Hand-over after the visit to the lagoon and lake research group.

They want an autonomous survey catamaran with a winch that lowers a water probe. It maps depth and water quality where a crewed boat runs aground. They build it for their own experiments and will keep altering it. Ten a year, mid-priced: cost matters, but lost survey days matter more.

**Transport and handling**
- Assembled, it fits a van space 1.6 m long, 1.4 m wide and 1.4 m high.
- Ready to launch, without extra instruments, it weighs at most 60 kg. Four people carry it.
- On the water, the hull centres stand at least 1.1 m apart.
- Fully laden, it draws at most 250 mm, with nothing hanging lower while under way.

**Work**
- The probe is 74 mm across, 430 mm long and weighs 1.4 kg, on 6 mm cable. It goes down 9 m and comes back within 40 s, with 3.5 kg of samplers added.
- A probe caught on the bottom must not capsize the boat.
- It carries 200 N of their own instruments. Ashore, all of that gets put on the working deck.
- It takes a 200 kHz echo sounder, and two 155 mm positioning antennas (5/8-11 thread) at least 0.9 m apart for heading.

**Power and safety**
- Propulsion is 1,400 W at 14.8 V.
- They own packs of 88 x 44 x 200 mm, 20 Ah, 1.75 kg. Packs are changed on the beach without tools.
- Six hours at walking pace.
- One command from shore stops every drive. A lost radio link is no stop: the boat comes home.
- IP67 for batteries and electronics. Fresh and salt water, sun, sand and groundings.

**Maker**
The group's own marine instrument workshop builds it. Ten a year will not pay for steel moulding tools, and two technicians do all the fitting out by hand.

## Design

**What the boat has to float**

I allow 25 kg for hulls, pod, thrusters and four packs, and 20 kg for deck, winch, cases, mast and probe. The group's 200 N brings the total to 65 kg. Each hull displaces 33 litres at 200 mm draught, so the pair floats 66 kg there. The winch load is probe plus samplers: 4.9 kg x 9.8 = 48 N.

**Three dry compartments**

Electronics could live in the hulls, but the main board is 260 x 220 mm and needs an opening of about 340 mm to go in flat. A hull is only 280 mm wide. So the hulls hold the packs, and a central pod holds the electronics under a 435 mm screw lid with a 372 mm bore. The equipment tray's farthest corner is 179 mm from its middle, so it passes. Sealed plugs in the transom keep one flooded compartment from filling the next.

**A stance that changes on the beach**

Sliding clamps would allow any width, but two people must then set the hulls parallel each time. I use two slotted 30 x 30 aluminium beams with fixed holes. They give hull centres 800, 900, 1,030 or 1,210 mm apart. At 1,210 mm, a quarter of the laden weight at each beam end gives 160 N x 0.455 m = 73 N·m at the pod screws. Over about 2,000 mm³ at a drilled section, that is 37 MPa. A boat resting on one diagonal doubles it to 74 MPa; 6063-T6 yields at about 170 MPa.

The antennas stand on the aft beam itself, 1,090 mm apart at every setting. Their brackets arch over the hull screws, with too little height to draw a 45 mm screw, so they come off while the hulls are moved.

**Why the winch stands so high**

A winch on the crossbeams would keep weight low. The raised probe would then reach about 260 mm below the keels. On 365 mm posts the deck's top is at 698 mm, and the probe's foot parks 132 mm above the keel. The price is a higher centre of gravity, which limits what may ride on deck afloat.

Two rails and six stringers carry the 3 mm deck. With 200 N in the middle of one 420 mm stringer, 21 N·m over about 730 mm³ gives 29 MPa. Between stringers the sheet spans up to 350 mm; a strip as wide as that bends about 3 mm under the same load.

**Ten metres of cable in 87 mm**

One layer of 14 turns would need a 130 mm winding radius, and 48 N x 0.13 m = 6.2 N·m. Two layers on a 118 mm barrel hold 14 x 2π x (62 + 68) mm = 11.4 m. Ten metres go out and more than three turns stay on. The outer layer needs 48 N x 0.068 m = 3.3 N·m.

A level-wind would add a screw and carriage in salt spray. Instead the fairlead is a slot as long as the winding space, so the cable drops straight from whichever turn is being laid. From the inner layer it leans about 5 mm against the slot's edge. Even laying remains to be tested.

**Motor, belt and a caught probe**

The 42 mm planetary gear motor gives 2.7 N·m. Directly on the drum that lifts only 40 N. A toothed belt on 18 and 36 teeth doubles it, and the belt's 162 N limits the drum to 4.6 N·m. At 280 degrees a second the line runs at 0.33 m/s on the outer layer and 0.30 m/s on the inner.

The controller stops hauling at 4.6 N·m and pays out. The brake slips at 2.3 N·m on the motor shaft, which is the same limit. A steady snag therefore pulls 4.6 / 0.062 = 74 N. The limit holds in starting too: at 6.5 N·m a snag would pull 105 N for a moment, with 227 N in the belt, above its rating. The load needs 3.3 N·m, so 1.3 N·m is left to get it moving.

I allow 250 N of total belt load on the drum shaft. It acts 80 mm outside the bearing: 20 N·m on a 15 mm shaft is 60 MPa. The sharp step beside the bearing about doubles that, so fatigue in salt water has still to be worked out. The shaft is 316 stainless in two sealed 6902 bearings.

A bare belt can take a finger where it runs onto a pulley, so it is closed in. Behind it stands a 3 mm plate with a hole for each pulley. The drum pulley's own flange fills one hole to within about 2 mm, and the motor housing backs the other. A nylon cover goes over belt and pulleys on four M3 screws. The housing slides 3 mm either way, and the motor pulley has 4.5 mm free all round. Plate and cover add 0.4 kg.

**Thrusters in shallow water**

Two larger thrusters with the same total disc area would need nozzles of about 141 mm. Their tops would lie close under the surface with the boat unladen, and draw air. Four flooded 350 W units with 100 mm nozzles top out at 112 mm above the keel. They steer by differential thrust, so there is no rudder to break off.

Each pair stands on a plate under the stern. The keel steps up 9 mm there, so the plate stays above the keel line. The screw heads do so by only 0.1 mm, less than a moulding strays: the step must be deeper. Thrust acts far below the centre of gravity, so the speed controllers take 10 s to full thrust and 3 s back.

**Current, heat and stopping**

Full thrust draws 1,400 / 14.8 = 95 A, through a 120 A contactor and four 30 A fuses. If the controllers lose 3 %, that is 42 W. They sit on a finned heat sink that closes a window in the pod's floor. Its 0.086 m² at 20 W/m²K gives 1.7 W/K, about 25 K above the air.

Contactor coil and winch enable hang on one switched pair. A shore command ramps the thrust down, and 4.5 s later the pair drops. The main switch drops it at once.

Battery leads run in 470 mm conduits; the widest stance needs 415 mm. Thruster leads have slack bights for the same reason.

**Making ten a year**

- **Hulls and pod:** laid-up glass fibre needs no costly tool but eats the technicians' time. Rotomoulded HDPE, 3 mm thick, takes a cheap mould and survives groundings. It wants an even wall and round edges. Its screw points stray by about 0.5 % of their distance, so metal parts get wide holes under washers. Inserts sit in closed bosses, which cannot leak.
- **Frame:** sawn profile, with slot nuts wherever the group may move things.
- **Plates:** laser-cut 5052. Edges are deburred by hand before coating.
- **Drum, battery wells, grids, motor housing, belt cover:** sintered nylon, with no tooling.
- **Motor bed:** printed PETG.
- **Winch uprights:** routed, painted plywood.
- **Bought:** caps, necks, thrusters, gear motor, belt drive, slip ring, cases, connectors.

**Assembly and service**

Fit out the hulls, hang the thrusters, set the hulls parallel and bolt on the beams. The pod follows, then the tray, frame and deck. The winch is built up on its shaft before it is screwed down. The belt plate goes over the pulleys before the belt is laid. The motor housing slides to tension the belt, and the cover is screwed on last. Packs lift out by a strap under hand-turned caps.

**Check against the brief**

- **Van space of 1.6 x 1.4 x 1.4 m:** met. 1.39 m long and 1.23 m high; 1.25 m wide over the antennas with the hulls at 800 mm.
- **60 kg:** met on the estimate of 45 kg; to be weighed. Four people take 11 kg each on average.
- **Stance of 1.1 m:** met, 1.21 m.
- **Draught of 250 mm:** to be tested with real instruments. It is about 205 mm in level trim with the samplers aboard, which leaves 45 mm for trim, list and any extra weight. The sounder's face is 60 mm above the keel.
- **Probe to 9 m:** met, 10 m.
- **Back within 40 s, with 3.5 kg:** met by calculation, about 29 s.
- **Caught probe:** to be tested. About 18 N·m of righting moment should remain at 74 N, the limit in starting too; 105 N would leave hardly any. The brake's 2.3 N·m is a holding value, so its highest slipping torque must be ordered to that limit. With a load on deck, a snag puts the port bow awash until the winch pays out.
- **200 N of instruments:** open until the group accepts a restriction. Afloat, at most 50 N may ride on deck; 60 N goes on the fore beam and 90 N on the aft. All 200 N on deck would capsize her with the winch working. A load mark on the deck isn't in the model yet.
- **200 N on deck ashore:** met in the free area between the rails, at 29 MPa in a stringer that yields at about 170 MPa. The overhang ahead of them is for the winch.
- **Sounder and antennas:** met. The sounder hangs under water on a bracket below the pod, and the antennas are 1.09 m apart, where 0.9 m is asked.
- **1,400 W at 14.8 V:** not shown. 4 x 350 W is 1,400 W, but the thrusters are rated at 16 V. The maker's curve must show it at 14.8 V, or another winding is needed.
- **Six hours:** to be tested. Four packs hold 1,184 Wh, so the average may be 197 W.
- **Packs without tools:** met for the four drive packs. The winch has its own 24 V battery, charged in place through a capped socket.
- **Stop and return home:** the stop is provided in the circuit; the return rests on navigation software that isn't in the model yet. Both are to be tested.
- **IP67:** missed at the winch: its motor, with encoder and brake, and the slip ring are IP65. Both must be bought to IP67 or closed in sealed housings; the added price and weight have to be worked out. The mast radio, the antennas and the air sensor sit in the same spray and are ordered to IP67; the orange case's relief valve is listed without a rating and must be too. Hulls, pod and cases have rated caps and seals, and are to be leak-tested.
- **Salt, sun, sand and groundings:** to be tested. Keel and thruster plates take the ground before the thrusters do.
- **Cost:** not costed. Prices for moulds and parts, and the technicians' hours, are needed before release.

Hands stay clear of the drum while the winch is armed.

The model below still has the IP65 motor and slip ring. They hold up its release, since they fall short of the brief.

design.py (build123d, millimetres) builds the pieces and their assembly, and ends with product, the parts list, where each made piece names the folder of its shop programs. Its other words: bodies: what moves as one, the first standing still; joins: how the copies of a body hold; joints: a tree, each at 0 in the pose drawn; flexible: thin and springy; couples: gears, screws, belts and cables; cables: drawn only; order: each copy with the way it comes from, and how far; show: about six seconds of the product at work; digs: goes into the ground; in_place: wound, tied or threaded where it sits; carries: the load of its use; yearly: how many are made in a year; spec: the ratings, loads, sizes and flows of such a product; drives: what moves each axis; tools: tool points with their payload; balances: it walks, flies, swims or balances. Part 1 of 5:

FILE: design.py
"""Survey catamaran with probe winch. x runs aft from the bows, port is -y, the keels stand on z = 0."""
import math
from functools import cache

from build123d import *


UP = (Align.CENTER, Align.CENTER, Align.MIN)
DOWN = (Align.CENTER, Align.CENTER, Align.MAX)
CUT = Mode.SUBTRACT
AFT, FORE, PORT, STARBOARD, SKY, SEA = (1, 0, 0), (-1, 0, 0), (0, -1, 0), (0, 1, 0), (0, 0, 1), (0, 0, -1)


def ring_of(radius, count, start=0, z=0):
    return [(radius * math.cos(a), radius * math.sin(a), z) for a in (math.radians(start + 360 * k / count) for k in range(count))]


def corners(dx, dy, z=0, at=(0, 0)):
    return [(at[0] + i * dx / 2, at[1] + j * dy / 2, z) for i in (-1, 1) for j in (-1, 1)]


def pin_row(x, y, count, dx, dy=0):
    return [(x + k * dx, y + k * dy) for k in range(count)]


def dual_row(count, apart, pitch):
    """A plug-in board's pins, anticlockwise from pin 1."""
    end = (count - 1) * pitch / 2
    return pin_row(-end, -apart / 2, count, pitch) + pin_row(end, apart / 2, count, -pitch)


# ---------------------------------------------------------------- hulls (+y is the side toward the pod)
WALL = 3
HULL_L, HULL_H, HULL_Y = 1200, 300, 515
WAIST_Z, STERN_Z, KNUCKLE_Z = 270, 272, 250
HULL_EDGE = 7
HULL_RUN = 1240  # the sides' lines run on past the transom
HULL_STATIONS = [(0, 0), (0.03, 0.08), (0.1, 0.28), (0.22, 0.63), (0.36, 0.87), (0.5, 0.97), (0.65, 1), (0.82, 0.93), (1, 0.72)]  # share of length, share of breadth
TOPSIDE = [(KNUCKLE_Z, 8, 0, 13, 141, -141), (310, -3, 0, 13, 135, -135)]  # z, stem x, y and radius, inner side, outer side
BILGE = [(-10, 170, 16, 26, 58, -26), (55, 95, 13, 22, 84, -58), (120, 50, 9, 18, 113, -102), (185, 24, 5, 15, 132, -128), TOPSIDE[0]]  # 33 litres at the draught of 200
SKID_X, PLATE_Z, PLATE_T = (890, 950), 5, 4  # the keel rises here, so that the thruster plate and its screw heads lie in its lee
PLATE_TOP = PLATE_Z + PLATE_T
LEAD_GROOVE = (1010, 10, 8)  # x, radius and depth of the outer thruster lead's way across the keel
HULL_PROFILE = [(-30, 0, 0), (SKID_X[0], 0, 300), (SKID_X[1], PLATE_TOP, 300), (HULL_L, PLATE_TOP, 16), (HULL_L, STERN_Z, 10), (1152, STERN_Z, 40), (1098, HULL_H, 50),
                (943, HULL_H, 10), (935, WAIST_Z, 4), (806, WAIST_Z, 70), (738, HULL_H, 70), (622, HULL_H, 70), (560, WAIST_Z, 70), (445, WAIST_Z, 4), (437, HULL_H, 10), (-30, HULL_H, 0)]  # x, z, radius
FORE_CAP, AFT_CAP, BIG_CAPS = (333, 291), (1062, 285), (579, 790)  # x and floor of the small caps; x of the large ones
TEARDROP = (150, 5, 66, 58)  # x and radius of its tip, radius round the cap, lean of its side
AFT_DISH = [(68, 0, 12), (86, 13, 20), (100, 17, 0)]
BIG_DISH = [(89, -0.5, 5), (93, 26, 6), (103, 32, 0)]
SMALL_HOLE, BIG_HOLE = 92, 138
HANDLES = [(524, -130, -5.5), (1056, -126, 5)]  # x, y at the side, slant
HANDLE_Z, HANDLE_SPAN, HANDLE_OUT, HANDLE_D = 256, 104, 38, 20
BEAM_X = (465, 915)
HULL_SETTINGS = {400: ((-80, 100), (-40, 100)), 450: ((-80, 10), (-40, 35)), HULL_Y: ((-80, 100), (-40, 100)), 605: ((10, 100), (35, 100))}  # y of a hull: its inserts under each beam
BEAM_INSERTS = sorted({(x, y) for setting in HULL_SETTINGS.values() for x, bolts in zip(BEAM_X, setting) for y in bolts})
VENT_AT = (681, -88)
BOW_CLEAT_X, STERN_CLEAT_Z, CLEAT_PITCH = 60, 222, 34
THRUSTER_X, THRUSTER_MID, THRUSTER_PITCH = 1100, 13, 274  # one to each side of the keel
PLATE_BOLTS = [(dx, dy) for dx in (-120, 24) for dy in (-22, 22)]  # from the middle between the thrusters
CONDUIT_AT = (975, 273)  # x, z of the battery lead's outlet in the inner side
INSERTS = {4: (6.5, 0.75, 8, 5.8), 5: (8, 1, 10, 7.2), 6: (10, 1.5, 14, 8.8)}  # thread: outer thread, its pitch, length, cored hole
INSERT_ROOM, CORE_ROOT = 4, 0.7  # room under an insert, and the lead-in of its hole
BEAM_HOLE, PLATE_HOLE, SINK_HOLE, RACK_HOLE = 9, 8, 6.6, 7  # wide holes under washers, since the mouldings' inserts stray by 0.5 % of their distance

# ---------------------------------------------------------------- pod
POD_Z, POD_DECK_Z = HULL_H, 476
POD_LINES = [(POD_Z, 212, 1060, 240), (385, 165, 1086, 263), (500, 132, 1102, 279)]  # z, nose x, transom x, half breadth
POD_STATIONS = [(0, 0.7), (0.045, 0.76), (0.116, 0.87), (0.2, 0.95), (0.35, 0.975), (0.5, 0.99), (0.65, 1.05), (0.8, 1.22), (0.9, 1.43), (1, 1.65)]  # share of length, breadth beside an ellipse's
POD_SQUARE = 0.9
POD_SHEER = [(100, 374), (272, 385), (420, 410), (520, 430), (680, 453), (860, 472), (980, 479), (1140, 480)]  # x, z
HUMP = [(100, 96, 128), (240, 96, 136), (310, 86, 136), (372, 46, 128), (425, 18, 112), (490, 0, 90), (1140, 0, 90)]  # x, height, half width
POD_TOP_EDGE, POD_CHINE, POD_RIM = 12, 24, 6.5
POD_BEAD = (400, 560, 680, 965), 30, 3  # places, radius and depth of the beads that stiffen the floor
POD_CAP_AT, POD_CAP_TILT, POD_CAP_TURN, POD_HOLE = (716, 0, 427), 4, 20, 380
POD_DISH = [(226, 0, 5), (236, 52, 0)]
POD_BOLTS = [(x, y) for x, half in zip(BEAM_X, (150, 170)) for y in (-half, half)]
TRANSOM_Z = 372
CONDUIT_Y, LEAD_Y = 140, (45, 90)  # fittings in the transom, to each side
CONDUIT = (21.2, 18, 16.5, 5)  # over the ribs, between them, bore, pitch
CONDUIT_NUT, CONDUIT_SEAT, PLUG_L = 30, 12, 42
CONDUIT_LEAD_OUT, CONDUIT_LOOP = (70, 75), [(870, -170, 345), (970, -320, 75), (1190, 15, 325), (1145, -195, 225)]  # poles of its curve: 470 long, bent to R 45; the widest setting needs 415
THRUSTER_BIGHTS = ([(996, 352, 215), (992, 322, 276), (1010, 284, 313), (1044, 268, 312), (1080, 258, 282), (1108, 244, 230), (1106, 178, 190), (1092, 110, 206), (1096, 80, 252)],
                   [(992, 272, 196), (1000, 242, 224), (1028, 234, 228), (1056, 224, 200), (1078, 190, 172), (1080, 126, 176), (1080, 66, 210), (1094, 42, 254)])  # of the outer and the inner lead
POD_VENT_Z = 430  # in the transom, in the black case's lee
CAMERA_Z, CAMERA_FLAT = 428, 1.5
SEAL_T, SEAL_SET, FITTING_L, FITTING_PLAY = 2, 1.6, 11, 0.5  # a flat seal free and squeezed; a fitting's thread, and its play in the wall
CROWN = 0.3  # a curved wall holds a nut's middle off by so much
POD_GLANDS, MAIN_SWITCH_AT = [(1027, 100), (1068, 100)], (1026, -87)
BLANKS = [(975, -186), (975, -214), (1026, -214), (983, 0), (1070, 0), (975, 186), (975, 214), (1026, 214)]  # spare inserts on the aft deck
SHOULDER_BLANK, SHOULDER_SEAT = (342, 160), (7, 0.6)  # and one on each fore shoulder; radius and depth of its flat seat
SOUNDER_X, SOUNDER_Z, SOUNDER_BOLTS, FLOOR_GLANDS = 600, 120, (-18, 18), [(530, 0), (530, -70), (878, 140), (844, 146)]
SOUNDER_PLATE, SOUNDER_REACH = (-14, 27, 112, 30, 4), 88  # flange, leg, toe, half width, thickness

# ---------------------------------------------------------------- caps: outside, height, thread, neck height, bore
SMALL_LID, BIG_LID, POD_LID = (122, 25, 106, 24, 86), (170, 34, 154, 46, 132), (435, 34, 412, 35, 372)
LID_TOP, THREAD_PITCH = 4, 4
O_RING, SPONGE_RING = (3, 4, 2.4), (10, 12, 7.3)  # cord, width and depth of its groove; the pod's soft ring is squeezed by 2.7, and follows a rim that is 1 out of flat
BIG_FLOOR = WAIST_Z + BIG_DISH[0][1]
PACK, PACK_GAP, WELL_WALL, WELL_LEDGE, WELL_SCREW_R = (88, 44, 200), 12, 2.5, 16, 61
WELL, WELL_FLOOR, WELL_LEAD_Y = (92, 56, PACK[2] - (BIG_LID[3] - WELL_LEDGE) + PACK_GAP), 4, 43  # takes a pack that is 2 over size and has swollen by a tenth
LINER, PACK_STRAP = (60, 8, 150), (20, 1, 10)  # foam on each broad wall; width, thickness and slack of the lifting strap

# ---------------------------------------------------------------- frame: 30 x 30 profile with slot 8, 20 x 20 with slot 6
PROFILE = {30: (8.2, 2.2, 16.5, 4.7, 8, 9, 6.8), 20: (6.2, 1.8, 11, 3.4, 5.6, 6.1, 4.2)}  # slot, lip, room, its depth, floor, slot depth, core hole
BEAM_L, RAIL_L, END_CAP = 1234, 718, 3
RAIL_TOP = 695
POST_Y, POST_L = RAIL_L / 2 - 15, RAIL_TOP - 30 - HULL_H
BRACKET, BRACKET_HOLE, BRACKET_T = 28, 18, 4
DECK_X, DECK_Y, DECK_T = (270, 976), (-368, 138), 3
DECK_Z = RAIL_TOP + DECK_T
STRINGER_Y, STRINGER_Z = (-338, -232, 118), RAIL_TOP - 10  # the middle one takes the belt's pull
STRINGER_ANGLE, STRINGER_BOLTS, RAIL_BOLT = (50, 25, 3, 26), (20, 40), 15  # legs, wall, length; its holes from the corner
STRINGER_SIDES = (1, -1, -1)  # where each has its angles
SHORT_L, LONG_L = BEAM_X[0] - 15 - DECK_X[0] - END_CAP, BEAM_X[1] - BEAM_X[0] - 30
RAIL_SCREWS = [(BEAM_X[0], -334), (BEAM_X[1], -334), (BEAM_X[1], 100), (BEAM_X[0], 74)]  # the last also holds the winch plate
WINCH_TIES = [(x, STRINGER_Y[1]) for x in (292, 342, 600)]  # under the winch plate and the motor bed
STRINGER_SCREWS = [(285, STRINGER_Y[0]), (285, STRINGER_Y[2]), *WINCH_TIES]
DISC_Y, DISC_FOOT, STALK_D, STALK_L, STUD = 545, 45, 19, 80, (15.875, 2.309, 20)  # the stud is 5/8-11 UNC
DISC_BOLTS, DISC_ARCH = (-50, 78), (-35, 65, 22)  # the arch spans the hull bolts of every setting
TAPE_Y = (-235, -262)  # on the fore and the aft beam

# ---------------------------------------------------------------- winch
WINCH_X, WINCH_Y, WINCH_T = (266, 494), (-304, 88), 3
DRUM_X, DRUM_Z = 317, 830
UPRIGHT_W, UPRIGHT_H, UPRIGHT_T, UPRIGHT_Y = 96, 175, 20, (-262, 82)  # y of the outer faces
UPRIGHT_FOOT = DECK_Z + WINCH_T
ANGLE_W, ANGLE_H, ANGLE_FOOT, ANGLE_T, ANGLE_BOLT = 32, 42, 34, 2, 28
ANGLE_Y = (UPRIGHT_Y[0], UPRIGHT_Y[1] - UPRIGHT_T)
ANGLE_SCREWS = [(DRUM_X + dx, y - 22) for y in ANGLE_Y for dx in (-8, 8)]
DOWEL, DOWEL_X, DOWEL_LIFT = (10, 12), (-33, 33), 25  # cross dowels in the uprights' feet
FOOT_SCREWS = [(DRUM_X + dx, y + UPRIGHT_T / 2) for y in ANGLE_Y for dx in DOWEL_X]
HOUSING, HOUSING_BOLTS, HOUSING_BORE = (68, 80, 10), (52, 62), 24
BEARING = (15, 28, 7)  # 6902, stainless and sealed
SLIP_RING_R = 18
GUARD_T, GUARD_X, GUARD_RETURN, GUARD_NOTCH = 2, (-96, -19), 30, 25
SHAFT_D, PULLEY_SEAT, FLAT_DEPTH, SHAFT_BORE, SHAFT_BORE_L = 18, 12, 1, 10, 70
LEAD_SLOT, TAIL_D = (9, 31, 6, 3), 3.5  # ends, width and floor of the slot for the slip ring's tail
DRUM_PLUG, CAGE_WINDOW = (18, -72, 70), (-74, 24)  # diameter, start and length of the plug on the shaft; the hand windows' ends
FLANGE_D, BARREL_D, CABLE_D, LAYER_TURNS = 168, 118, 6, 14
WOUND_D = BARREL_D + 4 * CABLE_D
FLANGE_Y, MID_Y, CAGE_Y, FLANGE_T = -216, -125, 34, 4
PIN_Y, FLANGE_SCREW_R, CAGE_SCREW_R, TIE_R, TIE_T = -228, 51, 75, 68, 1
ENTRY_Y, ENTRY_TURN, ENTRY_R = FLANGE_Y + FLANGE_T + 7, 242, 48  # the first layer starts at the port flange, so the second ends there
PULLEY_Y, PULLEY_FACE, PULLEY_RIM, PULLEY_HUB = -353, 11.5, 1.5, 8  # y of the outer faces
PULLEY_L = PULLEY_FACE + 2 * PULLEY_RIM + PULLEY_HUB
SEAT_END_Y, SHIELD_Y = PULLEY_Y + PULLEY_L, -290
SPACER_D, SPACER_SCREW_Y, SHIELD_D, SHIELD_NOSE, SLEEVE_BORE = 28, -300, 37, (18.6, 4), BEARING[0] + 0.25
BELT_PITCH, BELT_W, BELT_TEETH, DRUM_TEETH, MOTOR_TEETH, BELT_CENTRES = 5, 9, 144, 36, 18, 292.15  # HTD 5M
MOTOR_Z, MOTOR_FRONT, MOTOR_WALL, MOTOR_BOLT_R = 766, -329, 4, 17.5
MOTOR_SHAFT = (8, 25)
BELT_SLOPE = math.degrees(math.asin((DRUM_Z - MOTOR_Z) / BELT_CENTRES))
MOTOR_X = DRUM_X + BELT_CENTRES * math.cos(math.radians(BELT_SLOPE))
BED_X, BED_Z, STRIP_T = (496, 634), 728, 10
BED_SCREWS = corners(96, 84, at=(566, -258))
STRIP_SCREWS = [(506 + 39 * k, z) for k in range(4) for z in (704, 722)]
LUG_Y, LUG_TOP, LUG_NOSE = MOTOR_FRONT + 15, 758, 508
SLIDE_SCREWS = [(552, LUG_Y, LUG_TOP), (560, -240, BED_Z + 8)]
TENSION_Z = 738
BELT_TURN, BELT_CASE = Rot(0, 0, BELT_SLOPE), [(-39, -40, 28), (319, -24.5, 20), (319, 24.5, 20), (-39, 40, 28)]  # x along the belt from the drum's axis, y, radius
BELT_PLATE_Y, BELT_PLATE_T, BELT_PLATE_LEG, BELT_PLATE_FOOT = -337, 3, (38, 138), 27  # port face, thickness, the leg's sides aft of the drum's axis, the foot's reach
BELT_PLATE_SCREWS, PULLEY_HOLES = [(375, -357), (435, -357)], (66, 42)  # the motor pulley's hole leaves room for the housing to slide
BELT_COVER, COVER_SCREWS = (27, 3), [(x, k * y) for x, y in ((55, 43), (225, 36)) for k in (-1, 1)]  # height and wall
PAYOUT_R = (WOUND_D - CABLE_D) / 2
PROBE_X, PROBE_Y, PROBE_TOP, PROBE_DEPTH = DRUM_X - PAYOUT_R, -200, 562, 10000
FAIRLEAD_T, FAIRLEAD_BOLTS = 8, [(34, -4), (34, 58)]  # about the probe's axis
FAIRLEAD_SLOT = (FLANGE_Y + FLANGE_T - PROBE_Y, MID_Y - PROBE_Y)  # from flange to flange
FAIRLEAD_WAY = [(FAIRLEAD_T, 15), (-14, 11), (-34, 8), (-48, 17)]  # z and width of the slot: mouth, funnel, throat, dock
SPLICE_AT, SPLICE = (626, -66, DECK_Z), (22, 36, 12)
FAIRLEAD_SCREWS = [(PROBE_X + x, PROBE_Y + y) for x, y in FAIRLEAD_BOLTS]

# ---------------------------------------------------------------- cases, rack, mast
ORANGE_AT, ORANGE = (868, -85, DECK_Z + SEAL_SET), (262, 330, 100, 34)  # length, width, base, lid
CASE_WALL = 3
ORANGE_BOLTS = corners(166, 170, at=(-4, 0)) + [(-4, -42, 0), (-4, 42, 0)]  # controller, battery, converter
SHIELD_AT, SHIELD_SCREW_R, WHIP_AT, VALVE_AT = (-18, -36), 54, (35, 74), (3, 77)
SOCKET_AT, BUTTON_AT = (-63, 64), (-14, 66)  # x, z in the port end
STOP_AT, AERIAL_AT, CHARGE_AT = (12, 40), (-20, 40), (70, 40)  # x, z in the starboard end
RACK_X, RACK_Y, RACK_ANGLE, RACK_BAR = (988, 1313), 200, (20, 3), (30, 4)
RACK_HOLES, RACK_GAUGE = (15, 52, 137), 12  # from each end; from the back of the angle
RACK_TOP, COIL_H, SPARE_D = POD_DECK_Z + RACK_ANGLE[1] + RACK_BAR[1], 28, 9
COIL_X, COIL_PATH, COIL_LAYS = 1212, (170, 316, 80), (-17, -8.5, 0, 8.5)  # its turns lie so far outside the path
BLACK_AT, BLACK = (1225, -10, RACK_TOP + COIL_H), (222, 256, 101, 40)
DOME_AT, PUCK_AT, LATCH_X, STRAP_Y = (-7, -14), (7, 81), 20, (-86, 47)
BLACK_PORTS = [(-76, 48), (-38, 50)]  # x, z in the port end
LOGGER_BOLTS = [(0, -85, 0), (0, 85, 0)]
BLACK_INLET = (0, 26)  # y, z in the fore side
MOUNT_AT, MOUNT_BOLTS = (1026, 146, POD_DECK_Z), (48, 44)
MAST_FOOT, MAST_RAKE, MAST_D, MAST_WALL, MAST_L = (40, 0, 66), 6, 20, 1.5, 428
CLAMP_H, CLAMP_REACH, MAST_PINS = 60, 35, (16, MAST_L - 30)

# ---------------------------------------------------------------- thrusters, z running aft from the nose
NOZZLE_R, PAD_R, PAD_HOLES, PAD_Z, ARM_Z = 50, 53, 19, 76, 54
STATOR_TUBE, BUSH, END_PLAY = (45, 68), (5, 7, 11, 5, 1), 0.1  # ends of the tube; bore, outside, flange, length and flange's thickness of its bushes
THRUSTER_Z = PLATE_TOP + PAD_R

# ---------------------------------------------------------------- electronics, about the middle of the tray
TRAY, TRAY_LOBE, TRAY_LIFT, STANDOFF_STUD = (284, 236, 3), (78, 166), 15, 6
TRAY_AT = (POD_CAP_AT[0], 0, POD_Z + WALL + TRAY_LIFT)
TRAY_BOLTS = corners(200, 216)
BOARD_T, CARRIER, CARRIER_LIFT = 1.6, (260, 220), 55
CARRIER_HOLES = [(x, y) for x in (-122, 22, 122) for y in (-102, 0, 102)] + [(-50, 102)]
POWER_AT, POWER, POWER_LIFT = (-58, 42), (120, 90), 10
POWER_HOLES = [p[:2] for p in corners(POWER[0] - 10, POWER[1] - 10)]
SINK_X, SINK, SINK_FIN, SINK_WINDOW = 74, (120, 184, 8), (20, 2, 14), (80, 146, 8)  # length, width, base; height, thickness and pitch of the fins; the opening in the pod's floor
SINK_AT = (TRAY_AT[0] + SINK_X, 0, POD_Z)
SINK_BOLTS = [p[:2] for p in corners(102, 168) + corners(102, 56)] + [(0, -84), (0, 84)]
ESC_Y, ESC_H = (-54, -18, 18, 54), 16
CONTACTOR_AT, FUSES_AT, SWITCH_AT, UNIT_HOLES = (-38, 138), (38, 138), (-66, -58), 62  # contactor and fuses lie open under the hatch, beside the carrier
PIN_PITCH = 2.54
# Arduino Due, face down with its USB end toward -x: the Mega R3 headers (power, two analogue, three digital, the block of 2 x 18)
DUE_PINS = [p for x, y, count in ((-22.86, 24.13, 8), (0, 24.13, 8), (22.86, 24.13, 8), (-32, -24.13, 10), (-5.08, -24.13, 8), (17.78, -24.13, 8)) for p in pin_row(x, y, count, PIN_PITCH)]
DUE_PINS += pin_row(43.18, -24.13, 18, 0, PIN_PITCH) + pin_row(45.72, -24.13, 18, 0, PIN_PITCH)
# Raspberry Pi 4, face down with its ports toward -x: header J8, whose pin 1 is at the card's end in the inner row, and four M2.5 on 58 x 49
PI_PINS, PI_HOLES = [(x, y + dy) for x, y in pin_row(34.13, 23.23, 20, -PIN_PITCH) for dy in (0, PIN_PITCH)], corners(58, 49, at=(10, 0))
DUE, PI, PULSER = (101.6, 53.3, 13.5, PIN_PITCH, DUE_PINS), (85, 56, 18, PIN_PITCH, PI_PINS), (76, 72, 11, PIN_PITCH, dual_row(12, 66.04, PIN_PITCH))  # length, width, lift, pitch, pins
XBEE, BREAKOUT = (28, 24.5, 5, 2, dual_row(10, 22, 2)), (24, 20, 5, PIN_PITCH, dual_row(8, 15.24, PIN_PITCH))
XBEE_CAN, XBEE_SOCKET = (-3, 0, 16, 16, 2.5), (10, -4, 6, 6, 6)  # its shield and its aerial's socket: x, y, length, width, height
DUE_PARTS = [(4, 0, 22, 22, -1.6), (-46, 19, 14, 9, -11), (-49, 4, 6, 8, -3), (-49, -12, 6, 8, -3)]
PI_PARTS = [(-36.5, -19, 17.5, 14.5, -16), (-36.5, -1, 17.5, 14.5, -16), (-34.5, 17.75, 21.5, 16, -13.5), (13, 4.5, 15, 15, -2.5), (36, 0, 12, 12, 1.5),  # USB, Ethernet, processor, card
            (31.3, -25.5, 9, 7.5, -3.2), (16.5, -25.5, 7, 7.5, -3), (3, -25.5, 7, 7.5, -3), (-11.5, -23, 7, 15, -6)]
MODULES = {"Navigation controller": (-76, 46, 0), "Echo controller": (-28, -62, 90), "Computer": (-88, -64, 90), "Echo generator": (78, -58, 0)}  # x, y, turn on the carrier
PI_POSTS = [(MODULES["Computer"][0] - y, MODULES["Computer"][1] + x) for x, y, _ in PI_HOLES]
RADIO_AT, RECEIVER_AT = [(8, 78), (8, 44)], [(-102, 3), (-72, 3)]
CARRIER_PLUGS = {"supply": (-122, 82), "run": (-124, -30), "inertial": (-124, -60)}
POWER_PLUGS = {"battery": (52, 12), "switch": (20, 38), "coil": (53, -2), "carrier": (-52, -2), "network": (-53, 20), "radio": (53, -24), "run": (-14, -38), "winch": (-12, 38)}
IMU_AT, IMU, IMU_BOLTS = (330, 0, POD_Z), (40, 44, 16), (-14, 14)  # in the pod's nose, 0.4 m from the thrusters' current


def rounded_outline(points, inset=0):
    """A face through (u, v, radius) corners, listed anticlockwise; with inset, the same face that much smaller."""
    with BuildSketch(mode=Mode.PRIVATE) as outline:
        Polygon(*[p[:2] for p in points], align=None)
        for u, v, radius in points:
            if radius:
                fillet(outline.vertices().sort_by_distance((u, v, 0))[0], radius)
        if inset:
            offset(amount=-inset)
    return outline.sketch


def section(*points):
    """An (r, z) outline, to be revolved about z; a third number rounds that corner."""
    return Plane.XZ * rounded_outline([(*p, 0)[:3] for p in points])


def pad(length, width, radius, z=0, at=(0, 0)):
    """A level rectangle with round corners."""
    with BuildSketch(Plane.XY.offset(z), mode=Mode.PRIVATE) as outline:
        with Locations(at):
            RectangleRounded(length, width, radius)
    return outline.sketch


def block(x, y, z, mode=Mode.ADD):
    """A box between two values on each axis."""
    with Locations(tuple(sum(pair) / 2 for pair in (x, y, z))):
        Box(*[abs(b - a) for a, b in (x, y, z)], mode=mode)


def aim(point, way=(0, 0, 1), across=None):
    """The place at a point whose z points that way."""
    return Location(Plane(origin=point, x_dir=across, z_dir=way))


def rods(places, d, length, mode=Mode.ADD):
    """Cylinders that start at each place and run along its z, or against it if the length is negative."""
    with Locations(*places):
        Cylinder(d / 2, abs(length), align=UP if length > 0 else DOWN, mode=mode)


# ---------------------------------------------------------------- mouldings
def fair(table, x, column=1):
    """The value at x on a fair curve through a table's rows, which never overshoots them."""
    rates = [(b[column] - a[column]) / (b[0] - a[0]) for a, b in zip(table, table[1:])]
    slopes = [rates[0], *(2 * p * q / (p + q) if p * q > 0 else 0 for p, q in zip(rates, rates[1:])), rates[-1]]
    k = min(max(sum(row[0] <= x for row in table) - 1, 0), len(rates) - 1)
    h = table[k + 1][0] - table[k][0]
    t = (x - table[k][0]) / h
    return (1 + 2 * t) * (1 - t) ** 2 * table[k][column] + t * (1 - t) ** 2 * h * slopes[k] + t * t * (3 - 2 * t) * table[k + 1][column] + t * t * (t - 1) * h * slopes[k + 1]


def waterline(z, stem_x, stem_y, stem_r, inner, outer):
    """Points round a hull at one height, from the inner quarter by the stem to the outer quarter."""
    points = []
    for k in range(-14, 15):
        share, way, breadth = (k / 14) ** 2, -math.copysign(1, k), inner if k < 0 else outer
        aft = share * (HULL_RUN - stem_x)
        nose = way * stem_r * math.sqrt(aft / (aft + stem_r / 2))
        points.append(Vector(stem_x + aft, stem_y + nose + fair(HULL_STATIONS, share) * (breadth - stem_y - way * stem_r), z))
    return points


def level(normal):
    """The level step that moves a leaning side one millimetre along its normal."""
    return Vector(normal.X, normal.Y) / (normal.X ** 2 + normal.Y ** 2)


def skin(lines, closed=False):
    """A solid lofted through waterlines."""
    curves = [Edge.make_spline(p, periodic=closed, parameters=list(range(len(p) + closed))) for p in lines]
    return Solid.make_loft([Wire([c] if closed else [c, Edge.make_line(c @ 1, c @ 0)]) for c in curves])


def within(lines, wall, closed=False):
    """The waterlines that lie one wall inside these."""
    if not wall:
        return lines
    side = skin(lines, closed).faces().filter_by(GeomType.BSPLINE).sort_by(SortBy.AREA)[-1]
    return [[p - level(side.normal_at(p)) * wall for p in line] for line in lines]


def dish(profile, wall):
    """A round recess about z from its (r, z, radius) section; with wall, that much larger."""
    top = profile[-1][1] + 30
    with BuildPart(mode=Mode.PRIVATE) as recess:
        with BuildSketch(Plane.XZ):
            add(rounded_outline([(-20, profile[0][1], 0), *profile, (profile[-1][0], top, 0), (-20, top, 0)], -wall))
            split(bisect_by=Plane.YZ)
        revolve(axis=Axis.Z)
    return recess.part


def teardrop(wall):
    """The recess round the fore cap, which runs out toward the bow."""
    (x, floor), (tip_x, tip_r, round_r, lean) = FORE_CAP, TEARDROP
    a = math.asin((round_r - tip_r) / (x - tip_x))
    with BuildPart(mode=Mode.PRIVATE) as recess:
        for rise in (0, 12):
            grow = wall * math.tan(math.radians(45 - lean / 2)) + rise * math.tan(math.radians(lean))
            tip, end = [Vector(c - (r + grow) * math.sin(a), (r + grow) * math.cos(a)) for c, r in ((tip_x, tip_r), (x, round_r))]
            with BuildSketch(Plane.XY.offset(floor - wall + rise)):
                with BuildLine():
                    ThreePointArc(end, (x + round_r + grow, 0), (end.X, -end.Y))
                    ThreePointArc((tip.X, -tip.Y), (tip_x - tip_r - grow, 0), tip)
                    Line(tip, end)
                    Line((end.X, -end.Y), (tip.X, -tip.Y))
                make_face()
        loft(ruled=True)
        fillet(recess.faces().sort_by(Axis.Z)[0].edges(), 8 + wall)
    return recess.part


def handle(wall):
    """A carrying handle that grows out of the hull's outer side, at y = 0."""
    half, flare = HANDLE_SPAN / 2, HANDLE_D / 2 - wall * 1.25
    with BuildPart(mode=Mode.PRIVATE) as grip:
        with BuildLine() as path:
            FilletPolyline((-half, 16), (-half, -HANDLE_OUT), (half, -HANDLE_OUT), (half, 16), radius=13)
        with BuildSketch(Plane.XZ.offset(-16)):
            with Locations(Pos(-half, 0) * Rot(0, 0, 50)):
                Circle(HANDLE_D / 2 - wall)
        sweep(path=path.line)
        with Locations(*[(x, -HANDLE_OUT + HANDLE_D / 2 + 9.6) for x in (-25.5, -8.5, 8.5, 25.5)]):  # finger grooves
            Cylinder(11 + wall, 40, mode=CUT)
        with Locations(*[Pos(x, 18, 0) * Rot(90, 0, 70) for x in (-half, half)]):  # flared roots
            Cone(flare + 15.75, flare - 2.25, 24, align=UP)
    return grip.part


def hollow(outside, room, mouth, d):
    """The wall between a moulding's outside and its room, opened by a round mouth in a flat floor."""
    rims, faces = [Wire.make_circle(d / 2, mouth.offset(-depth)) for depth in (0, WALL)], []
    for form, rim in zip((outside, room), rims):
        floor = form.faces().filter_by(GeomType.PLANE).sort_by_distance(rim @ 0)[0]
        faces += [f for f in form.faces() if f != floor] + [floor.make_holes([rim])]
    return Solid(Shell(faces + [Solid.make_cylinder(d / 2, WALL, mouth.offset(-WALL)).faces().filter_by(GeomType.CYLINDER)[0]]))


def cores(holes, wall):
    """The tips of the mould's loose pins, which core the inserts' holes; with wall, the blind bosses that grow on them."""
    pins = []
    for use in [use for use in holes if use in INSERT_THREADS]:
        *_, long, hole = INSERTS[INSERT_THREADS[use]]
        r, deep = hole / 2 + wall, long + INSERT_ROOM + wall
        with BuildPart(mode=Mode.PRIVATE) as pin:
            revolve(section((0, -deep), (r, -deep, 1 + wall), (r, -wall - CORE_ROOT), (r + CORE_ROOT + 1, 1 - wall), (0, 1 - wall)), Axis.Z)
        pins += [place * pin.part for place in holes[use]]
    return pins


@cache
def hull_body(wall=0):
    """The port hull as the halves of its mould give it; with wall, the room inside."""
    bilge, topside = [within([waterline(*row) for row in rows], wall) for rows in (BILGE, TOPSIDE)]
    with BuildPart(mode=Mode.PRIVATE) as form:
        add([skin(bilge), skin([bilge[-1], topside[-1]])])
        profile = extrude(Plane.XZ * rounded_outline(HULL_PROFILE, wall), amount=200, both=True, mode=Mode.INTERSECT)
        sides = form.faces().filter_by(GeomType.BSPLINE)
        fillet([e for side in sides for e in side.edges() if e.bounding_box().size.Z > 1 or abs(e.center().Z - KNUCKLE_Z) > 1], HULL_EDGE - wall)
        add(teardrop(wall), mode=CUT)
        add(Pos(AFT_CAP[0], 0, AFT_CAP[1]) * dish(AFT_DISH, wall), mode=CUT)
        for x in BIG_CAPS:
            add(Pos(x, 0, WAIST_Z) * dish(BIG_DISH, wall), mode=CUT)
        for x, y, slant in HANDLES:
            add(Pos(x, y, HANDLE_Z) * Rot(0, 0, slant) * handle(wall) & profile)
        x, r, deep = LEAD_GROOVE
        rods([aim((x, -100, PLATE_TOP + deep - r), STARBOARD)], 2 * (r + wall), 200, CUT)
    return form.part


def cored(body, holes, wall):
    with BuildPart(mode=Mode.PRIVATE) as form:
        add(body)
        add(cores(holes, wall), mode=CUT)
    return form.part


@cache
def hull_form(wall=0):
    return cored(hull_body(wall), hull_holes(), wall)


def pod_deck(x, y, wall=0):
    def height(x, y):
        return fair(POD_SHEER, x) + fair(HUMP, x) * math.cos(min(abs(y) / fair(HUMP, x, 2), 1) ** 1.25 * math.pi / 2) ** 2
    return height(x, y) - wall * math.hypot(1, height(x + 0.5, y) - height(x - 0.5, y), height(x, y + 0.5) - height(x, y - 0.5))


def on_pod_deck(x, y):
    """The place on the pod's deck, z pointing out of it."""
    return aim((x, y, pod_deck(x, y)), (pod_deck(x - 0.5, y) - pod_deck(x + 0.5, y), pod_deck(x, y - 0.5) - pod_deck(x, y + 0.5), 1))


def shoulder_seats():
    return [on_pod_deck(SHOULDER_BLANK[0], k * SHOULDER_BLANK[1]) * Pos(0, 0, -SHOULDER_SEAT[1]) for k in (-1, 1)]


def pod_line(z, nose, transom, half):
    """Points round the pod at one height: a pointed nose, full sides and a square transom."""
    points = []
    for k in range(48):
        t = 2 * math.pi * (k / 48 + 0.25)
        aft = (1 + math.cos(t)) / 2
        breadth = math.sin(t) * fair(POD_STATIONS, aft)
        points.append(Vector(nose + (aft + POD_SQUARE * aft ** 3 * (1 - aft)) * (transom - nose), breadth * half, z))
    return points


def on_side(form, start, way):
    """The place where a line first meets a moulding's side, z pointing out of it."""
    point, normal = min(form.find_intersection_points(Axis(start, way)), key=lambda hit: (hit[0] - Vector(start)).length)
    return aim(point, normal)


@cache
def pod_sides():
    return skin([pod_line(*row) for row in POD_LINES], closed=True).faces().filter_by(GeomType.BSPLINE).sort_by(SortBy.AREA)[-1]


def camera_place():
    """The flat on the nose that the camera seals against."""
    return on_side(pod_sides(), (0, 0, CAMERA_Z), AFT) * Pos(0, 0, -CAMERA_FLAT)


def pod_cap_place():
    return Pos(*POD_CAP_AT) * Rot(0, -POD_CAP_TILT, 0)


def pod_crown(wall=0):
    """A block whose top is the pod's deck."""
    across, frames = list(range(-300, 301, 20)), []
    for x in range(100, 1141, 26):
        crown = [Vector(x, y, pod_deck(x, y, wall)) for y in across]
        corners = [crown[-1], Vector(x, across[-1], POD_Z - 30), Vector(x, across[0], POD_Z - 30), crown[0]]
        frames.append(Wire([Edge.make_spline(crown, parameters=across), *(Edge.make_line(a, b) for a, b in zip(corners, corners[1:]))]))
    return Solid.make_loft(frames)


@cache
def pod_body(wall=0):
    """The pod as the halves of its mould give it; with wall, the room inside."""
    lines = [pod_line(POD_Z + wall, *(fair(POD_LINES, POD_Z + wall, k) for k in (1, 2, 3))), *(pod_line(*row) for row in POD_LINES[1:])]
    with BuildPart(mode=Mode.PRIVATE) as form:
        add(skin(within(lines, wall, closed=True), closed=True))
        fillet(form.faces().sort_by(Axis.Z)[0].edges(), POD_CHINE - wall)
        add(pod_crown(wall), mode=Mode.INTERSECT)
        fillet(form.faces().sort_by(Axis.Z)[-1].edges(), POD_TOP_EDGE - wall)
        add(pod_cap_place() * dish(POD_DISH, wall), mode=CUT)
        fillet(form.faces().filter_by(GeomType.CONE)[0].edges().filter_by(GeomType.BSPLINE), POD_RIM - wall)
        split(bisect_by=Plane.XY.offset(POD_DECK_Z - wall), keep=Keep.BOTTOM)
        split(bisect_by=Plane(camera_place()).offset(-wall), keep=Keep.BOTTOM)
        for seat in shoulder_seats():
            add(Solid.make_loft([Wire.make_circle(SHOULDER_SEAT[0] + 0.4 * wall + rise, Plane(seat).offset(rise - wall)) for rise in (0, 2, 4)]), mode=CUT)
        places, r, deep = POD_BEAD
        with BuildSketch(Plane.XZ):
            with Locations([(x, POD_Z + deep - r) for x in places]):
                Circle(r + wall)
        extrude(amount=POD_LINES[-1][3], both=True, mode=CUT)
    return form.part


@cache
def pod_form(wall=0):
    return cored(pod_body(wall), pod_holes(), wall)


@cache
def hull_holes():
    """Places of the port hull's holes, by what goes into them."""
    topside = skin([waterline(*row) for row in TOPSIDE]).faces().sort_by(SortBy.AREA).filter_by(GeomType.BSPLINE)[-1]
    return {"beam": [aim((x, y, WAIST_Z)) for x, y in BEAM_INSERTS],
            "plate": [aim((THRUSTER_X + x, THRUSTER_MID + y, PLATE_TOP), SEA) for x, y in PLATE_BOLTS],
            "cleat": [aim((BOW_CLEAT_X + k * CLEAT_PITCH / 2, 0, HULL_H)) for k in (-1, 1)] + [aim((HULL_L, k * CLEAT_PITCH / 2, STERN_CLEAT_Z), AFT) for k in (-1, 1)],
            "vent": [aim((*VENT_AT, HULL_H))],
            "conduit": [on_side(topside, (CONDUIT_AT[0], 300, CONDUIT_AT[1]), PORT)]}


@cache
def pod_holes():
    """Places of the pod's holes, by what goes into them."""
    transom = lambda ys: [on_side(pod_sides(), (1300, y, TRANSOM_Z), FORE) for y in ys]
    return {"beam": [aim((x, y, POD_Z), SEA) for x, y in POD_BOLTS],
            "sounder": [aim((SOUNDER_X, y, POD_Z), SEA) for y in SOUNDER_BOLTS],
            "sink": [aim((SINK_AT[0] + x, y, POD_Z), SEA) for x, y in SINK_BOLTS],
            "tray": [aim((TRAY_AT[0] + x, y, POD_Z), SEA) for x, y, _ in TRAY_BOLTS],
            "inertial": [aim((IMU_AT[0], y, POD_Z), SEA) for y in IMU_BOLTS],
            "rack": [aim((RACK_X[0] + x, k * (RACK_Y - RACK_GAUGE), POD_DECK_Z)) for k in (-1, 1) for x in RACK_HOLES[:2]],
            "mount": [Pos(*MOUNT_AT) * Pos(*p) for p in corners(*MOUNT_BOLTS)],
            "blank": [aim((x, y, POD_DECK_Z)) for x, y in BLANKS] + shoulder_seats(),
            "gland": [aim((x, y, POD_DECK_Z)) for x, y in POD_GLANDS] + [aim((x, y, POD_Z), SEA) for x, y in FLOOR_GLANDS],
            "lead": transom([-LEAD_Y[1], -LEAD_Y[0], *LEAD_Y]),
            "harness": transom([-CONDUIT_Y, CONDUIT_Y]),
            "vent": [on_side(pod_sides(), (1300, 0, POD_VENT_Z), FORE)],
            "switch": [aim((*MAIN_SWITCH_AT, POD_DECK_Z))],
            "camera": [camera_place()]}


INSERT_THREADS = {"beam": 6, "plate": 6, "cleat": 4, **dict.fromkeys(("sounder", "sink", "rack", "mount", "blank"), 5)}  # cored, and blind
HOLE_SIZES = {use: d + FITTING_PLAY for use, d in (("inertial", 4), ("tray", 5), ("vent", 12), ("gland", 16), ("switch", 16), ("lead", 20), ("conduit", 20), ("camera", 20), ("harness", 25))}  # drilled
HULL_MOUTHS = [(*FORE_CAP, SMALL_HOLE), (*AFT_CAP, SMALL_HOLE), *((x, BIG_FLOOR, BIG_HOLE) for x in BIG_CAPS)]  # x, floor, diameter


def drills(holes):
    return [Solid.make_cylinder(HOLE_SIZES[use] / 2, WALL + 7, Plane(place).offset(-WALL - 4)) for use, places in holes.items() if use in HOLE_SIZES for place in places]


@cache
def make_port_hull():
    (x, floor, d), *others = HULL_MOUTHS
    with BuildPart() as hull:
        add(hollow(hull_form(), hull_form(WALL), Plane((x, 0, floor)), d))
        add([Solid.make_cylinder(d / 2, WALL + 2, Plane((x, 0, floor - WALL - 1))) for x, floor, d in others] + drills(hull_holes()), mode=CUT, clean=False)
    return hull.part


def make_starboard_hull():
    return mirror(make_port_hull(), Plane.XZ)


def make_pod():
    with BuildPart() as pod:
        add(hollow(pod_form(), pod_form(WALL), Plane(pod_cap_place()), POD_HOLE))
        extrude(pad(*SINK_WINDOW, POD_Z - 1, SINK_AT[:2]), WALL + 2, mode=CUT, clean=False)
        add(drills(pod_holes()), mode=CUT, clean=False)
    return pod.part


# ---------------------------------------------------------------- standard parts
HEADS = {"ISO7380": {2.5: (4.7, 1.4), 3: (5.7, 1.65), 4: (7.6, 2.2), 5: (9.5, 2.75), 6: (10.5, 3.3)}, "ISO4762": {3: (5.5, 3), 4: (7, 4), 5: (8.5, 5), 6: (10, 6), 8: (13, 8)},
         "ISO10642": {3: (6.72, 1.86), 4: (8.96, 2.48)}, "TAPPING": {2.9: (5.5, 2.4), 3.5: (6.6, 2.9), 4.2: (8, 3.5)}}
LOCK_NUTS = {4: (7, 5), 5: (8, 6.2), 6: (10, 7)}
PITCH = {3: 0.5, 4: 0.7, 5: 0.8, 6: 1, 8: 1.25}


@cache
def make_screw(name):
    kind, size = name.split()
    d, length = map(float, size.lstrip("M").split("x"))
    across, high = HEADS[kind][d]
    r, rim = d / 2, across / 2
    head = {"ISO4762": [(r, 0), (rim, 0), (rim, high, 0.1 * d), (0, high)], "ISO10642": [(r, -high), (rim, 0), (0, 0)]}.get(kind, [(r, 0), (rim, 0), (rim, 0.2 * high), (0.75 * rim, 0.75 * high), (0.42 * rim, high), (0, high)])
    with BuildPart() as screw:
        revolve(section((0, -length), (0.8 * r, -length), (r, -length + 0.2 * r), *head), Axis.Z)
        with BuildSketch(Plane.XY.offset(head[-1][1])):
            RegularPolygon(0.3 * d, 6, major_radius=False)
        extrude(amount=-0.55 * high, mode=CUT)
    return screw.part


def hexagon(flats, z=0):
    with BuildSketch(Plane.XY.offset(z), mode=Mode.PRIVATE) as outline:
        RegularPolygon(flats / 2, 6, major_radius=False)
    return outline.sketch


@cache
def make_lock_nut(d):
    flats, high = LOCK_NUTS[d]
    with BuildPart() as nut:
        extrude(hexagon(flats), 0.74 * high)
        Cylinder(0.46 * flats, high, align=UP)
        Cylinder(d / 2, high, align=UP, mode=CUT)
    return nut.part


def make_dome_nut():
    with BuildPart() as nut:
        extrude(hexagon(7), 3.2)
        revolve(section((0, 0), (3.3, 0), (3.3, 8, 3.2), (0, 8)), Axis.Z)
        Cylinder(2, 5.5, align=UP, mode=CUT)
    return nut.part


def make_ring(bore, outside, high):
    """A washer, a bush or one ring of a bearing."""
    with BuildPart() as ring:
        Cylinder(outside / 2, high, align=UP)
        Cylinder(bore / 2, high, align=UP, mode=CUT)
    return ring.part


def make_pin(d, length, align=UP):
    with BuildPart() as pin:
        Cylinder(d / 2, length, align=align)
        chamfer(pin.edges().filter_by(GeomType.CIRCLE), 0.3)
    return pin.part


def make_panel_nut(d, flats, high):
    with BuildPart() as nut:
        extrude(hexagon(flats), high)
        rods([(0, 0, 0)], d, high, CUT)
    return nut.part


def make_spring_pin(d, length):
    with BuildPart() as pin:
        Cylinder(d / 2, length)
        chamfer(pin.edges().filter_by(GeomType.CIRCLE), 0.4)
        Cylinder(0.3 * d, length, mode=CUT)
        block((-0.25, 0.25), (0, d), (-length, length), CUT)
    return pin.part


def make_cross_dowel():
    """Its thread is along z, and its slot faces +x."""
    d, long = DOWEL
    with BuildPart() as dowel:
        rods([aim((-long / 2, 0, 0), AFT)], d, long)
        block((long / 2 - 1.2, long), (-0.6, 0.6), (-d, d), CUT)
        Cylinder(2.5, d, mode=CUT)
    return dowel.part


def make_heat_insert():
    with BuildPart() as insert:
        revolve(section((2, -8), (2.5, -8), (2.5, 0), (2, 0)), Axis.Z)
    return insert.part


@cache
def make_insert(d):
    """Cuts its own thread in a blind boss, down to flush."""
    outside, pitch, long, _ = INSERTS[d]
    with BuildPart() as insert:
        revolve(section((d / 2, -long), (outside / 2 - pitch / 2, -long), (outside / 2, pitch - long), (outside / 2, 0), (d / 2, 0)), Axis.Z)
    return insert.part


def make_standoff(high):
    with BuildPart() as standoff:
        extrude(hexagon(5.5), high)
        rods([(0, 0, 0)], 3, -STANDOFF_STUD)
        rods([(0, 0, high)], 3, -7, CUT)
    return standoff.part


def make_pillar(high):
    with BuildPart() as pillar:
        extrude(hexagon(5), high)
        rods([(0, 0, 0)], 2.5, high, CUT)
    return pillar.part

def make_tie(bundle, wide, thick=TIE_T):
    """A cable tie or a wrap of tape, drawn tight round the corners of a bundle."""
    with BuildPart() as tie:
        extrude(rounded_outline(bundle, -thick), wide / 2, both=True)
        extrude(rounded_outline(bundle), wide / 2, both=True, mode=CUT)
    return tie.part


def bundle_of(us, vs, radius):
    return [(us[0], vs[0], radius), (us[1], vs[0], radius), (us[1], vs[1], radius), (us[0], vs[1], radius)]


def conduit_seat(high):
    """The bore and the claw that take a conduit's end."""
    rods([(0, 0, high)], CONDUIT[0] + 0.2, -CONDUIT_SEAT, CUT)
    ribs, groove = CONDUIT[0] / 2, high - CONDUIT_SEAT + 1.5 * CONDUIT[3]
    revolve(section((ribs + 0.2, groove - 1), (ribs + 0.2, groove + 1.4), (ribs - 0.6, groove)), Axis.Z)


def make_bulkhead_plug(thread, conduit=False):
    """A panel socket with its plug and coupling ring; the socket keeps the wall tight, plugged or not."""
    r = thread / 2
    with BuildPart() as plug:
        revolve(section((0, -FITTING_L), (r, -FITTING_L), (r, 0), (r + 4, 0), (r + 4, 3), (r, 3), (r, 7), (r + 3.5, 7, 1), (r + 3.5, 21, 1), (r + 1, 21), (r + 1, PLUG_L, 1.5), (0, PLUG_L)), Axis.Z)
        rods(ring_of(r + 4.2, 12, z=7), 3, 14, CUT)
        if conduit:
            conduit_seat(PLUG_L)
    return plug.part


def make_gland(thread, bore, flats, high, conduit=False):
    with BuildPart() as gland:
        r = flats / 2
        revolve(section((0, -FITTING_L), (thread / 2, -FITTING_L), (thread / 2, 0), (1.18 * r, 0), (1.18 * r, 1), (0.8 * r, 1), (0.8 * r, 7), (r, 7), (r, high, 0.4 * r), (0, high)), Axis.Z)
        extrude(hexagon(flats), 4)
        extrude(hexagon(flats, 8), high / 2 - 4)
        rods([(0, 0, high)], bore, -high - FITTING_L, CUT)
        if conduit:
            conduit_seat(high)
    return gland.part


@cache
def conduit_planes():
    """Square cuts through the port conduit, half a pitch apart, from the hull's fitting to the plug on the pod."""
    ends = [Plane(Pos(0, -HULL_Y, 0) * hull_holes()["conduit"][0]), Plane(pod_holes()["harness"][0])]
    start, finish = [[end.offset(SEAL_SET + long + z).origin for z in (-CONDUIT_SEAT, 2, lead_out)] for end, long, lead_out in zip(ends, (CONDUIT_NUT, PLUG_L), CONDUIT_LEAD_OUT)]
    path = Wire([Edge.make_line(*start[:2]), Edge.make_bezier(*start[1:], *CONDUIT_LOOP, *finish[:0:-1]), Edge.make_line(*finish[1::-1])])
    count, side, planes = 2 * round(path.length / CONDUIT[3]), Vector(AFT), []
    for k in range(count + 1):
        way = path % (k / count)
        side = (side - way * side.dot(way)).normalized()
        planes.append(Plane(path @ (k / count), x_dir=side, z_dir=way))
    return planes


@cache
def make_port_conduit():
    ribs, root, bore, _ = CONDUIT
    with BuildPart() as conduit:
        add(Solid.make_loft([Wire.make_circle((root if k % 2 else ribs) / 2, plane) for k, plane in enumerate(conduit_planes())], ruled=True))
        add(Solid.make_loft([Wire.make_circle(bore / 2, plane) for plane in conduit_planes()[::2]], ruled=True), mode=CUT)
    return conduit.part


def make_starboard_conduit():
    return mirror(make_port_conduit(), Plane.XZ)


def make_vent():
    with BuildPart() as vent:
        revolve(section((0, -FITTING_L), (6, -FITTING_L), (6, 0), (12, 0), (12, 3), (0, 3)), Axis.Z)
        extrude(hexagon(21, 3), 12.5)
        rods([(0, 0, -FITTING_L)], 6, 20, CUT)
    return vent.part


def make_charge_socket():
    """With its cap screwed on."""
    with BuildPart() as socket:
        revolve(section((0, -FITTING_L), (6, -FITTING_L), (6, 0), (9, 0), (9, 3), (6, 3), (6, 5), (8, 5), (8, 17, 1.5), (0, 17)), Axis.Z)
        rods(ring_of(8.6, 10, z=5), 2.4, 12, CUT)
    return socket.part


def make_main_switch():
    with BuildPart() as switch:
        revolve(section((0, -30), (8, -30), (8, 0), (12, 0), (12, 5), (10, 5), (9, 30, 3), (0, 30)), Axis.Z)
        rods(ring_of(10.5, 8, z=9), 3.5, 22, CUT)
    return switch.part


def make_camera():
    with BuildPart() as camera:
        revolve(section((0, -45), (10, -45), (10, 0), (13, 0), (13, 5, 1.5), (7, 5), (4, 7), (0, 7.5)), Axis.Z)
    return camera.part


def make_cleat():
    with BuildPart() as cleat:
        extrude(pad(CLEAT_PITCH + 18, 18, 8.5), 4)
        rods([(k * CLEAT_PITCH / 2, 0, 0) for k in (-1, 1)], 12, 20)
        for x, wide, deep, z in ((-56, 7, 6, 27), (-30, 14, 10, 23), (0, 16, 11, 22), (30, 14, 10, 23), (56, 7, 6, 27)):  # horn
            with BuildSketch(Plane.YZ.offset(x)):
                with Locations((0, z)):
                    Ellipse(wide / 2, deep / 2)
        loft()
        rods([(k * CLEAT_PITCH / 2, 0, 0) for k in (-1, 1)], 4.5, 30, CUT)
        rods([(k * CLEAT_PITCH / 2, 0, 25) for k in (-1, 1)], 8.2, 10, CUT)
    return cleat.part


# ---------------------------------------------------------------- necks, caps and packs; a neck stands on its floor, and its cap shares its origin
def seal_r(lid):
    return (lid[2] + lid[4]) / 4


def make_neck(lid, hole, ring=O_RING, ledge=False):
    """Its spigot drops into the mouth, and a hot-gas fillet is laid round its flange."""
    _, _, thread, high, bore = lid
    r, half, groove = seal_r(lid), ring[1] / 2, high - ring[2]
    with BuildPart() as neck:
        revolve(section((bore / 2, -WALL), (hole / 2 - 0.5, -WALL), (hole / 2, 0.5 - WALL), (hole / 2, 0), (thread / 2 + 6, 0), (thread / 2 + 4, 2), (thread / 2, 2), (thread / 2, high),
                        (r + half, high), (r + half, groove), (r - half, groove), (r - half, high), (bore / 2, high)), Axis.Z)
        if ledge:  # for the battery well
            revolve(section((WELL_SCREW_R - 5, WELL_LEDGE - 10), (bore / 2, WELL_LEDGE - 10), (bore / 2, WELL_LEDGE), (WELL_SCREW_R - 5, WELL_LEDGE)), Axis.Z)
            rods(ring_of(WELL_SCREW_R, 2, 90, WELL_LEDGE), 2.7, -10, CUT)
    return neck.part


def seal_z(lid, ring=O_RING):
    return lid[3] - ring[2] + ring[0] / 2


def make_seal(lid, ring=O_RING):
    with BuildPart() as seal:
        Torus(seal_r(lid), ring[0] / 2)
    return seal.part


def make_cap(lid, ribs, gland=False):
    outside, high, thread, neck, _ = lid
    r, top = outside / 2, neck + LID_TOP
    with BuildPart() as cap:
        crown = [(0.72 * r, top), (0.7 * r, top - 0.8), (0.66 * r, top - 0.8), (0.64 * r, top + 0.6), (9, top + 1), (7, top + 0.2), (0, top + 0.2)]
        revolve(section((0, neck), (thread / 2, neck), (thread / 2, top - high), (r - 2.5, top - high), (r - 2.5, top - 6), (r - 1.5, top - 6), (r - 2, top, 3), *([(0, top)] if gland else crown)), Axis.Z)
        rods(ring_of(r - 2.6, ribs, 8, top - high), 5.2, high - 7)
        if gland:
            rods([(0, 0, neck)], 16 + FITTING_PLAY, LID_TOP, CUT)
    return cap.part


def make_pod_cap():
    outside, high, thread, neck, _ = POD_LID
    r, top = outside / 2, neck + LID_TOP
    with BuildPart() as cap:
        revolve(section((0, neck), (thread / 2, neck), (thread / 2, top - high), (r + 3, top - high), (r + 3, top - high + 4), (r - 1, top - high + 4), (r - 2, top - 5), (r, top - 5), (r, top, 2),
                        (r - 9, top), (r - 11, top - 1), (0, top - 1)), Axis.Z)
        rods(ring_of(r - 3, 56, 0, top - high + 2), 11, high - 10)
        loft([pad(118, 336, 44, top - 1), pad(100, 310, 36, top + 17)])  # grip bar
        for turn in (0, 180):  # fins
            loft([Rot(0, 0, turn) * Pos(0, 0, z) * rounded_outline([(root, -3, 0), (tip, -half, 0), (tip, half, 0), (root, 3, 0)]) for z, root, tip, half in ((top - 1, 46, 192, 20), (top + 30, 118, 180, 5))], ruled=True)
        loft([pad(110, 328, 40, neck - 1), pad(94, 304, 33, top + 14)], mode=CUT)
    return cap.part


def make_battery_well():
    """Hangs from the neck's ledge, at z = 0."""
    long, wide, deep = WELL
    with BuildPart() as well:
        Cylinder(BIG_LID[4] / 2 - 0.5, 3, align=UP)
        extrude(pad(long + 2 * WELL_WALL, wide + 2 * WELL_WALL, 4 + WELL_WALL), -deep - WELL_FLOOR)
        extrude(pad(long, wide, 4, 3), -deep - 3, mode=CUT)
        chamfer(well.faces().sort_by(Axis.Z)[-1].inner_wires()[0].edges(), 1)
        extrude(pad(PACK_STRAP[0] + 4, wide - 4, 2, -deep), -PACK_STRAP[1] - 0.5, mode=CUT)  # the strap's way under the pack
        rods([(0, 0, -deep)], 8, -WELL_FLOOR, CUT)  # drain
        rods(ring_of(WELL_SCREW_R, 2, 90), 3.9, 3, CUT)
        rods([(0, k * WELL_LEAD_Y, 0) for k in (-1, 1)], 20, 3, CUT)  # for the leads
    return well.part


def make_well_liner():
    """Sticks to the wall at y = 0, and gives as the pack swells."""
    with BuildPart() as liner:
        block((-LINER[0] / 2, LINER[0] / 2), (0, LINER[1]), (0, -LINER[2]))
    return liner.part


def make_pack_strap():
    """A loop round the pack, by which it is lifted out."""
    (wide, thick, slack), half, high = PACK_STRAP, PACK[1] / 2, PACK[2]
    return make_tie([(-half, 0, 0), (half, 0, 0), (half, high, 0), (half - slack, high + slack, 0), (slack - half, high + slack, 0), (-half, high, 0)], wide, thick)


def make_pack():
    with BuildPart() as pack:
        extrude(pad(*PACK[:2], 4), PACK[2])
        block((18, 36), (-4, 4), (PACK[2], PACK[2] + 9))  # XT90 socket
    return pack.part


def make_pack_pad():
    """Foam on the pack, which the cap presses down."""
    with BuildPart() as foam:
        extrude(pad(30, 40, 6, at=(-27, 0)), PACK_GAP + 4)
    return foam.part


# ---------------------------------------------------------------- frame
def profile_outline(size):
    """The corners of a slotted profile, anticlockwise."""
    slot, lip, room, room_deep, floor, deep, _ = PROFILE[size]
    h = size / 2
    half = [(floor / 2, h - deep), (room / 2, h - room_deep), (room / 2, h - lip), (slot / 2, h - lip), (slot / 2, h), (h - 1, h)]
    side = half[::-1] + [(-u, v) for u, v in half]
    return [turned for k in range(4) for turned in ([(u, v), (-v, u), (-u, -v), (v, -u)][k] for u, v in side)]


def profile_voids(size):
    """Its round hollows: u, v, diameter."""
    return [(0, 0, PROFILE[size][6])] + [(u, v, 4) for u, v, _ in corners(23, 23) if size == 30]


def make_profile(size, length, holes=()):
    """A length along z, centred; holes: (place, diameter) across it."""
    with BuildPart() as bar:
        with BuildSketch():
            Polygon(*profile_outline(size), align=None)
            for u, v, d in profile_voids(size):
                with Locations((u, v)):
                    Circle(d / 2, mode=CUT)
        extrude(amount=length / 2, both=True)
        for place, d in holes:
            rods([place], d, -size, CUT)
    return bar.part


def beam_holes(beam):
    hull_bolts = sorted({middle - y for middle, inserts in HULL_SETTINGS.items() for y in inserts[beam]})
    return [(aim((0, 15, k * z), STARBOARD), BEAM_HOLE) for k in (-1, 1) for z in (POD_BOLTS[2 * beam + 1][1], *hull_bolts)]


def make_fore_beam():
    return make_profile(30, BEAM_L, beam_holes(0))


def make_aft_beam():
    return make_profile(30, BEAM_L, beam_holes(1))


def make_post():
    return make_profile(30, POST_L)


def make_rail():
    return make_profile(30, RAIL_L)


def make_long_stringer():
    return make_profile(20, LONG_L)


def make_short_stringer():
    return make_profile(20, SHORT_L)


def make_end_cap(size):
    with BuildPart() as cap:
        extrude(pad(size, size, 2), END_CAP)
        r = PROFILE[size][6] / 2 + 0.02
        revolve(section((0, 0), (0, -8), *[p for z in (-8, -5.5, -3) for p in ((r - 0.5, z), (r, z + 1.5), (r, z + 2.5))], (r - 0.5, -0.5), (r - 0.5, 0)), Axis.Z)  # barbed peg
    return cap.part


def make_slot_nut(size, thread):
    """z = 0 is the profile's face, and the slot runs along x."""
    slot, lip, room, room_deep, floor, deep, _ = PROFILE[size]
    half = [(0.37 * room, -0.74 * deep), (room / 2 - 0.4, 0.2 - room_deep), (room / 2 - 0.4, -lip), (slot / 2 - 0.2, -lip), (slot / 2 - 0.2, -0.6)]
    with BuildPart() as nut:
        extrude(Plane.YZ * rounded_outline([(u, v, 0) for u, v in half + [(-u, v) for u, v in half[::-1]]]), size / 4, both=True)
        rods([(0, 0, 0)], thread, -deep, CUT)
    return nut.part


def make_corner_bracket():
    t = BRACKET_T
    with BuildPart() as bracket:
        extrude(section((0, 0), (BRACKET, 0), (BRACKET, t), (t, BRACKET), (0, BRACKET)), 12, both=True)
        block((t, BRACKET), (-9.5, 9.5), (t, BRACKET), CUT)
        rods([aim((BRACKET_HOLE, 0, 0)), aim((0, 0, BRACKET_HOLE), AFT)], 6.6, t, CUT)
    return bracket.part


def make_plate(outline, holes, thick):
    """A flat piece from its face and its (x, y, diameter) holes."""
    with BuildPart() as plate:
        extrude(outline, thick)
        for x, y, d in holes:
            rods([(x, y, 0)], d, thick, CUT)
    return plate.part


def between(xs, ys, radius):
    return pad(xs[1] - xs[0], ys[1] - ys[0], radius, at=(sum(xs) / 2, sum(ys) / 2))
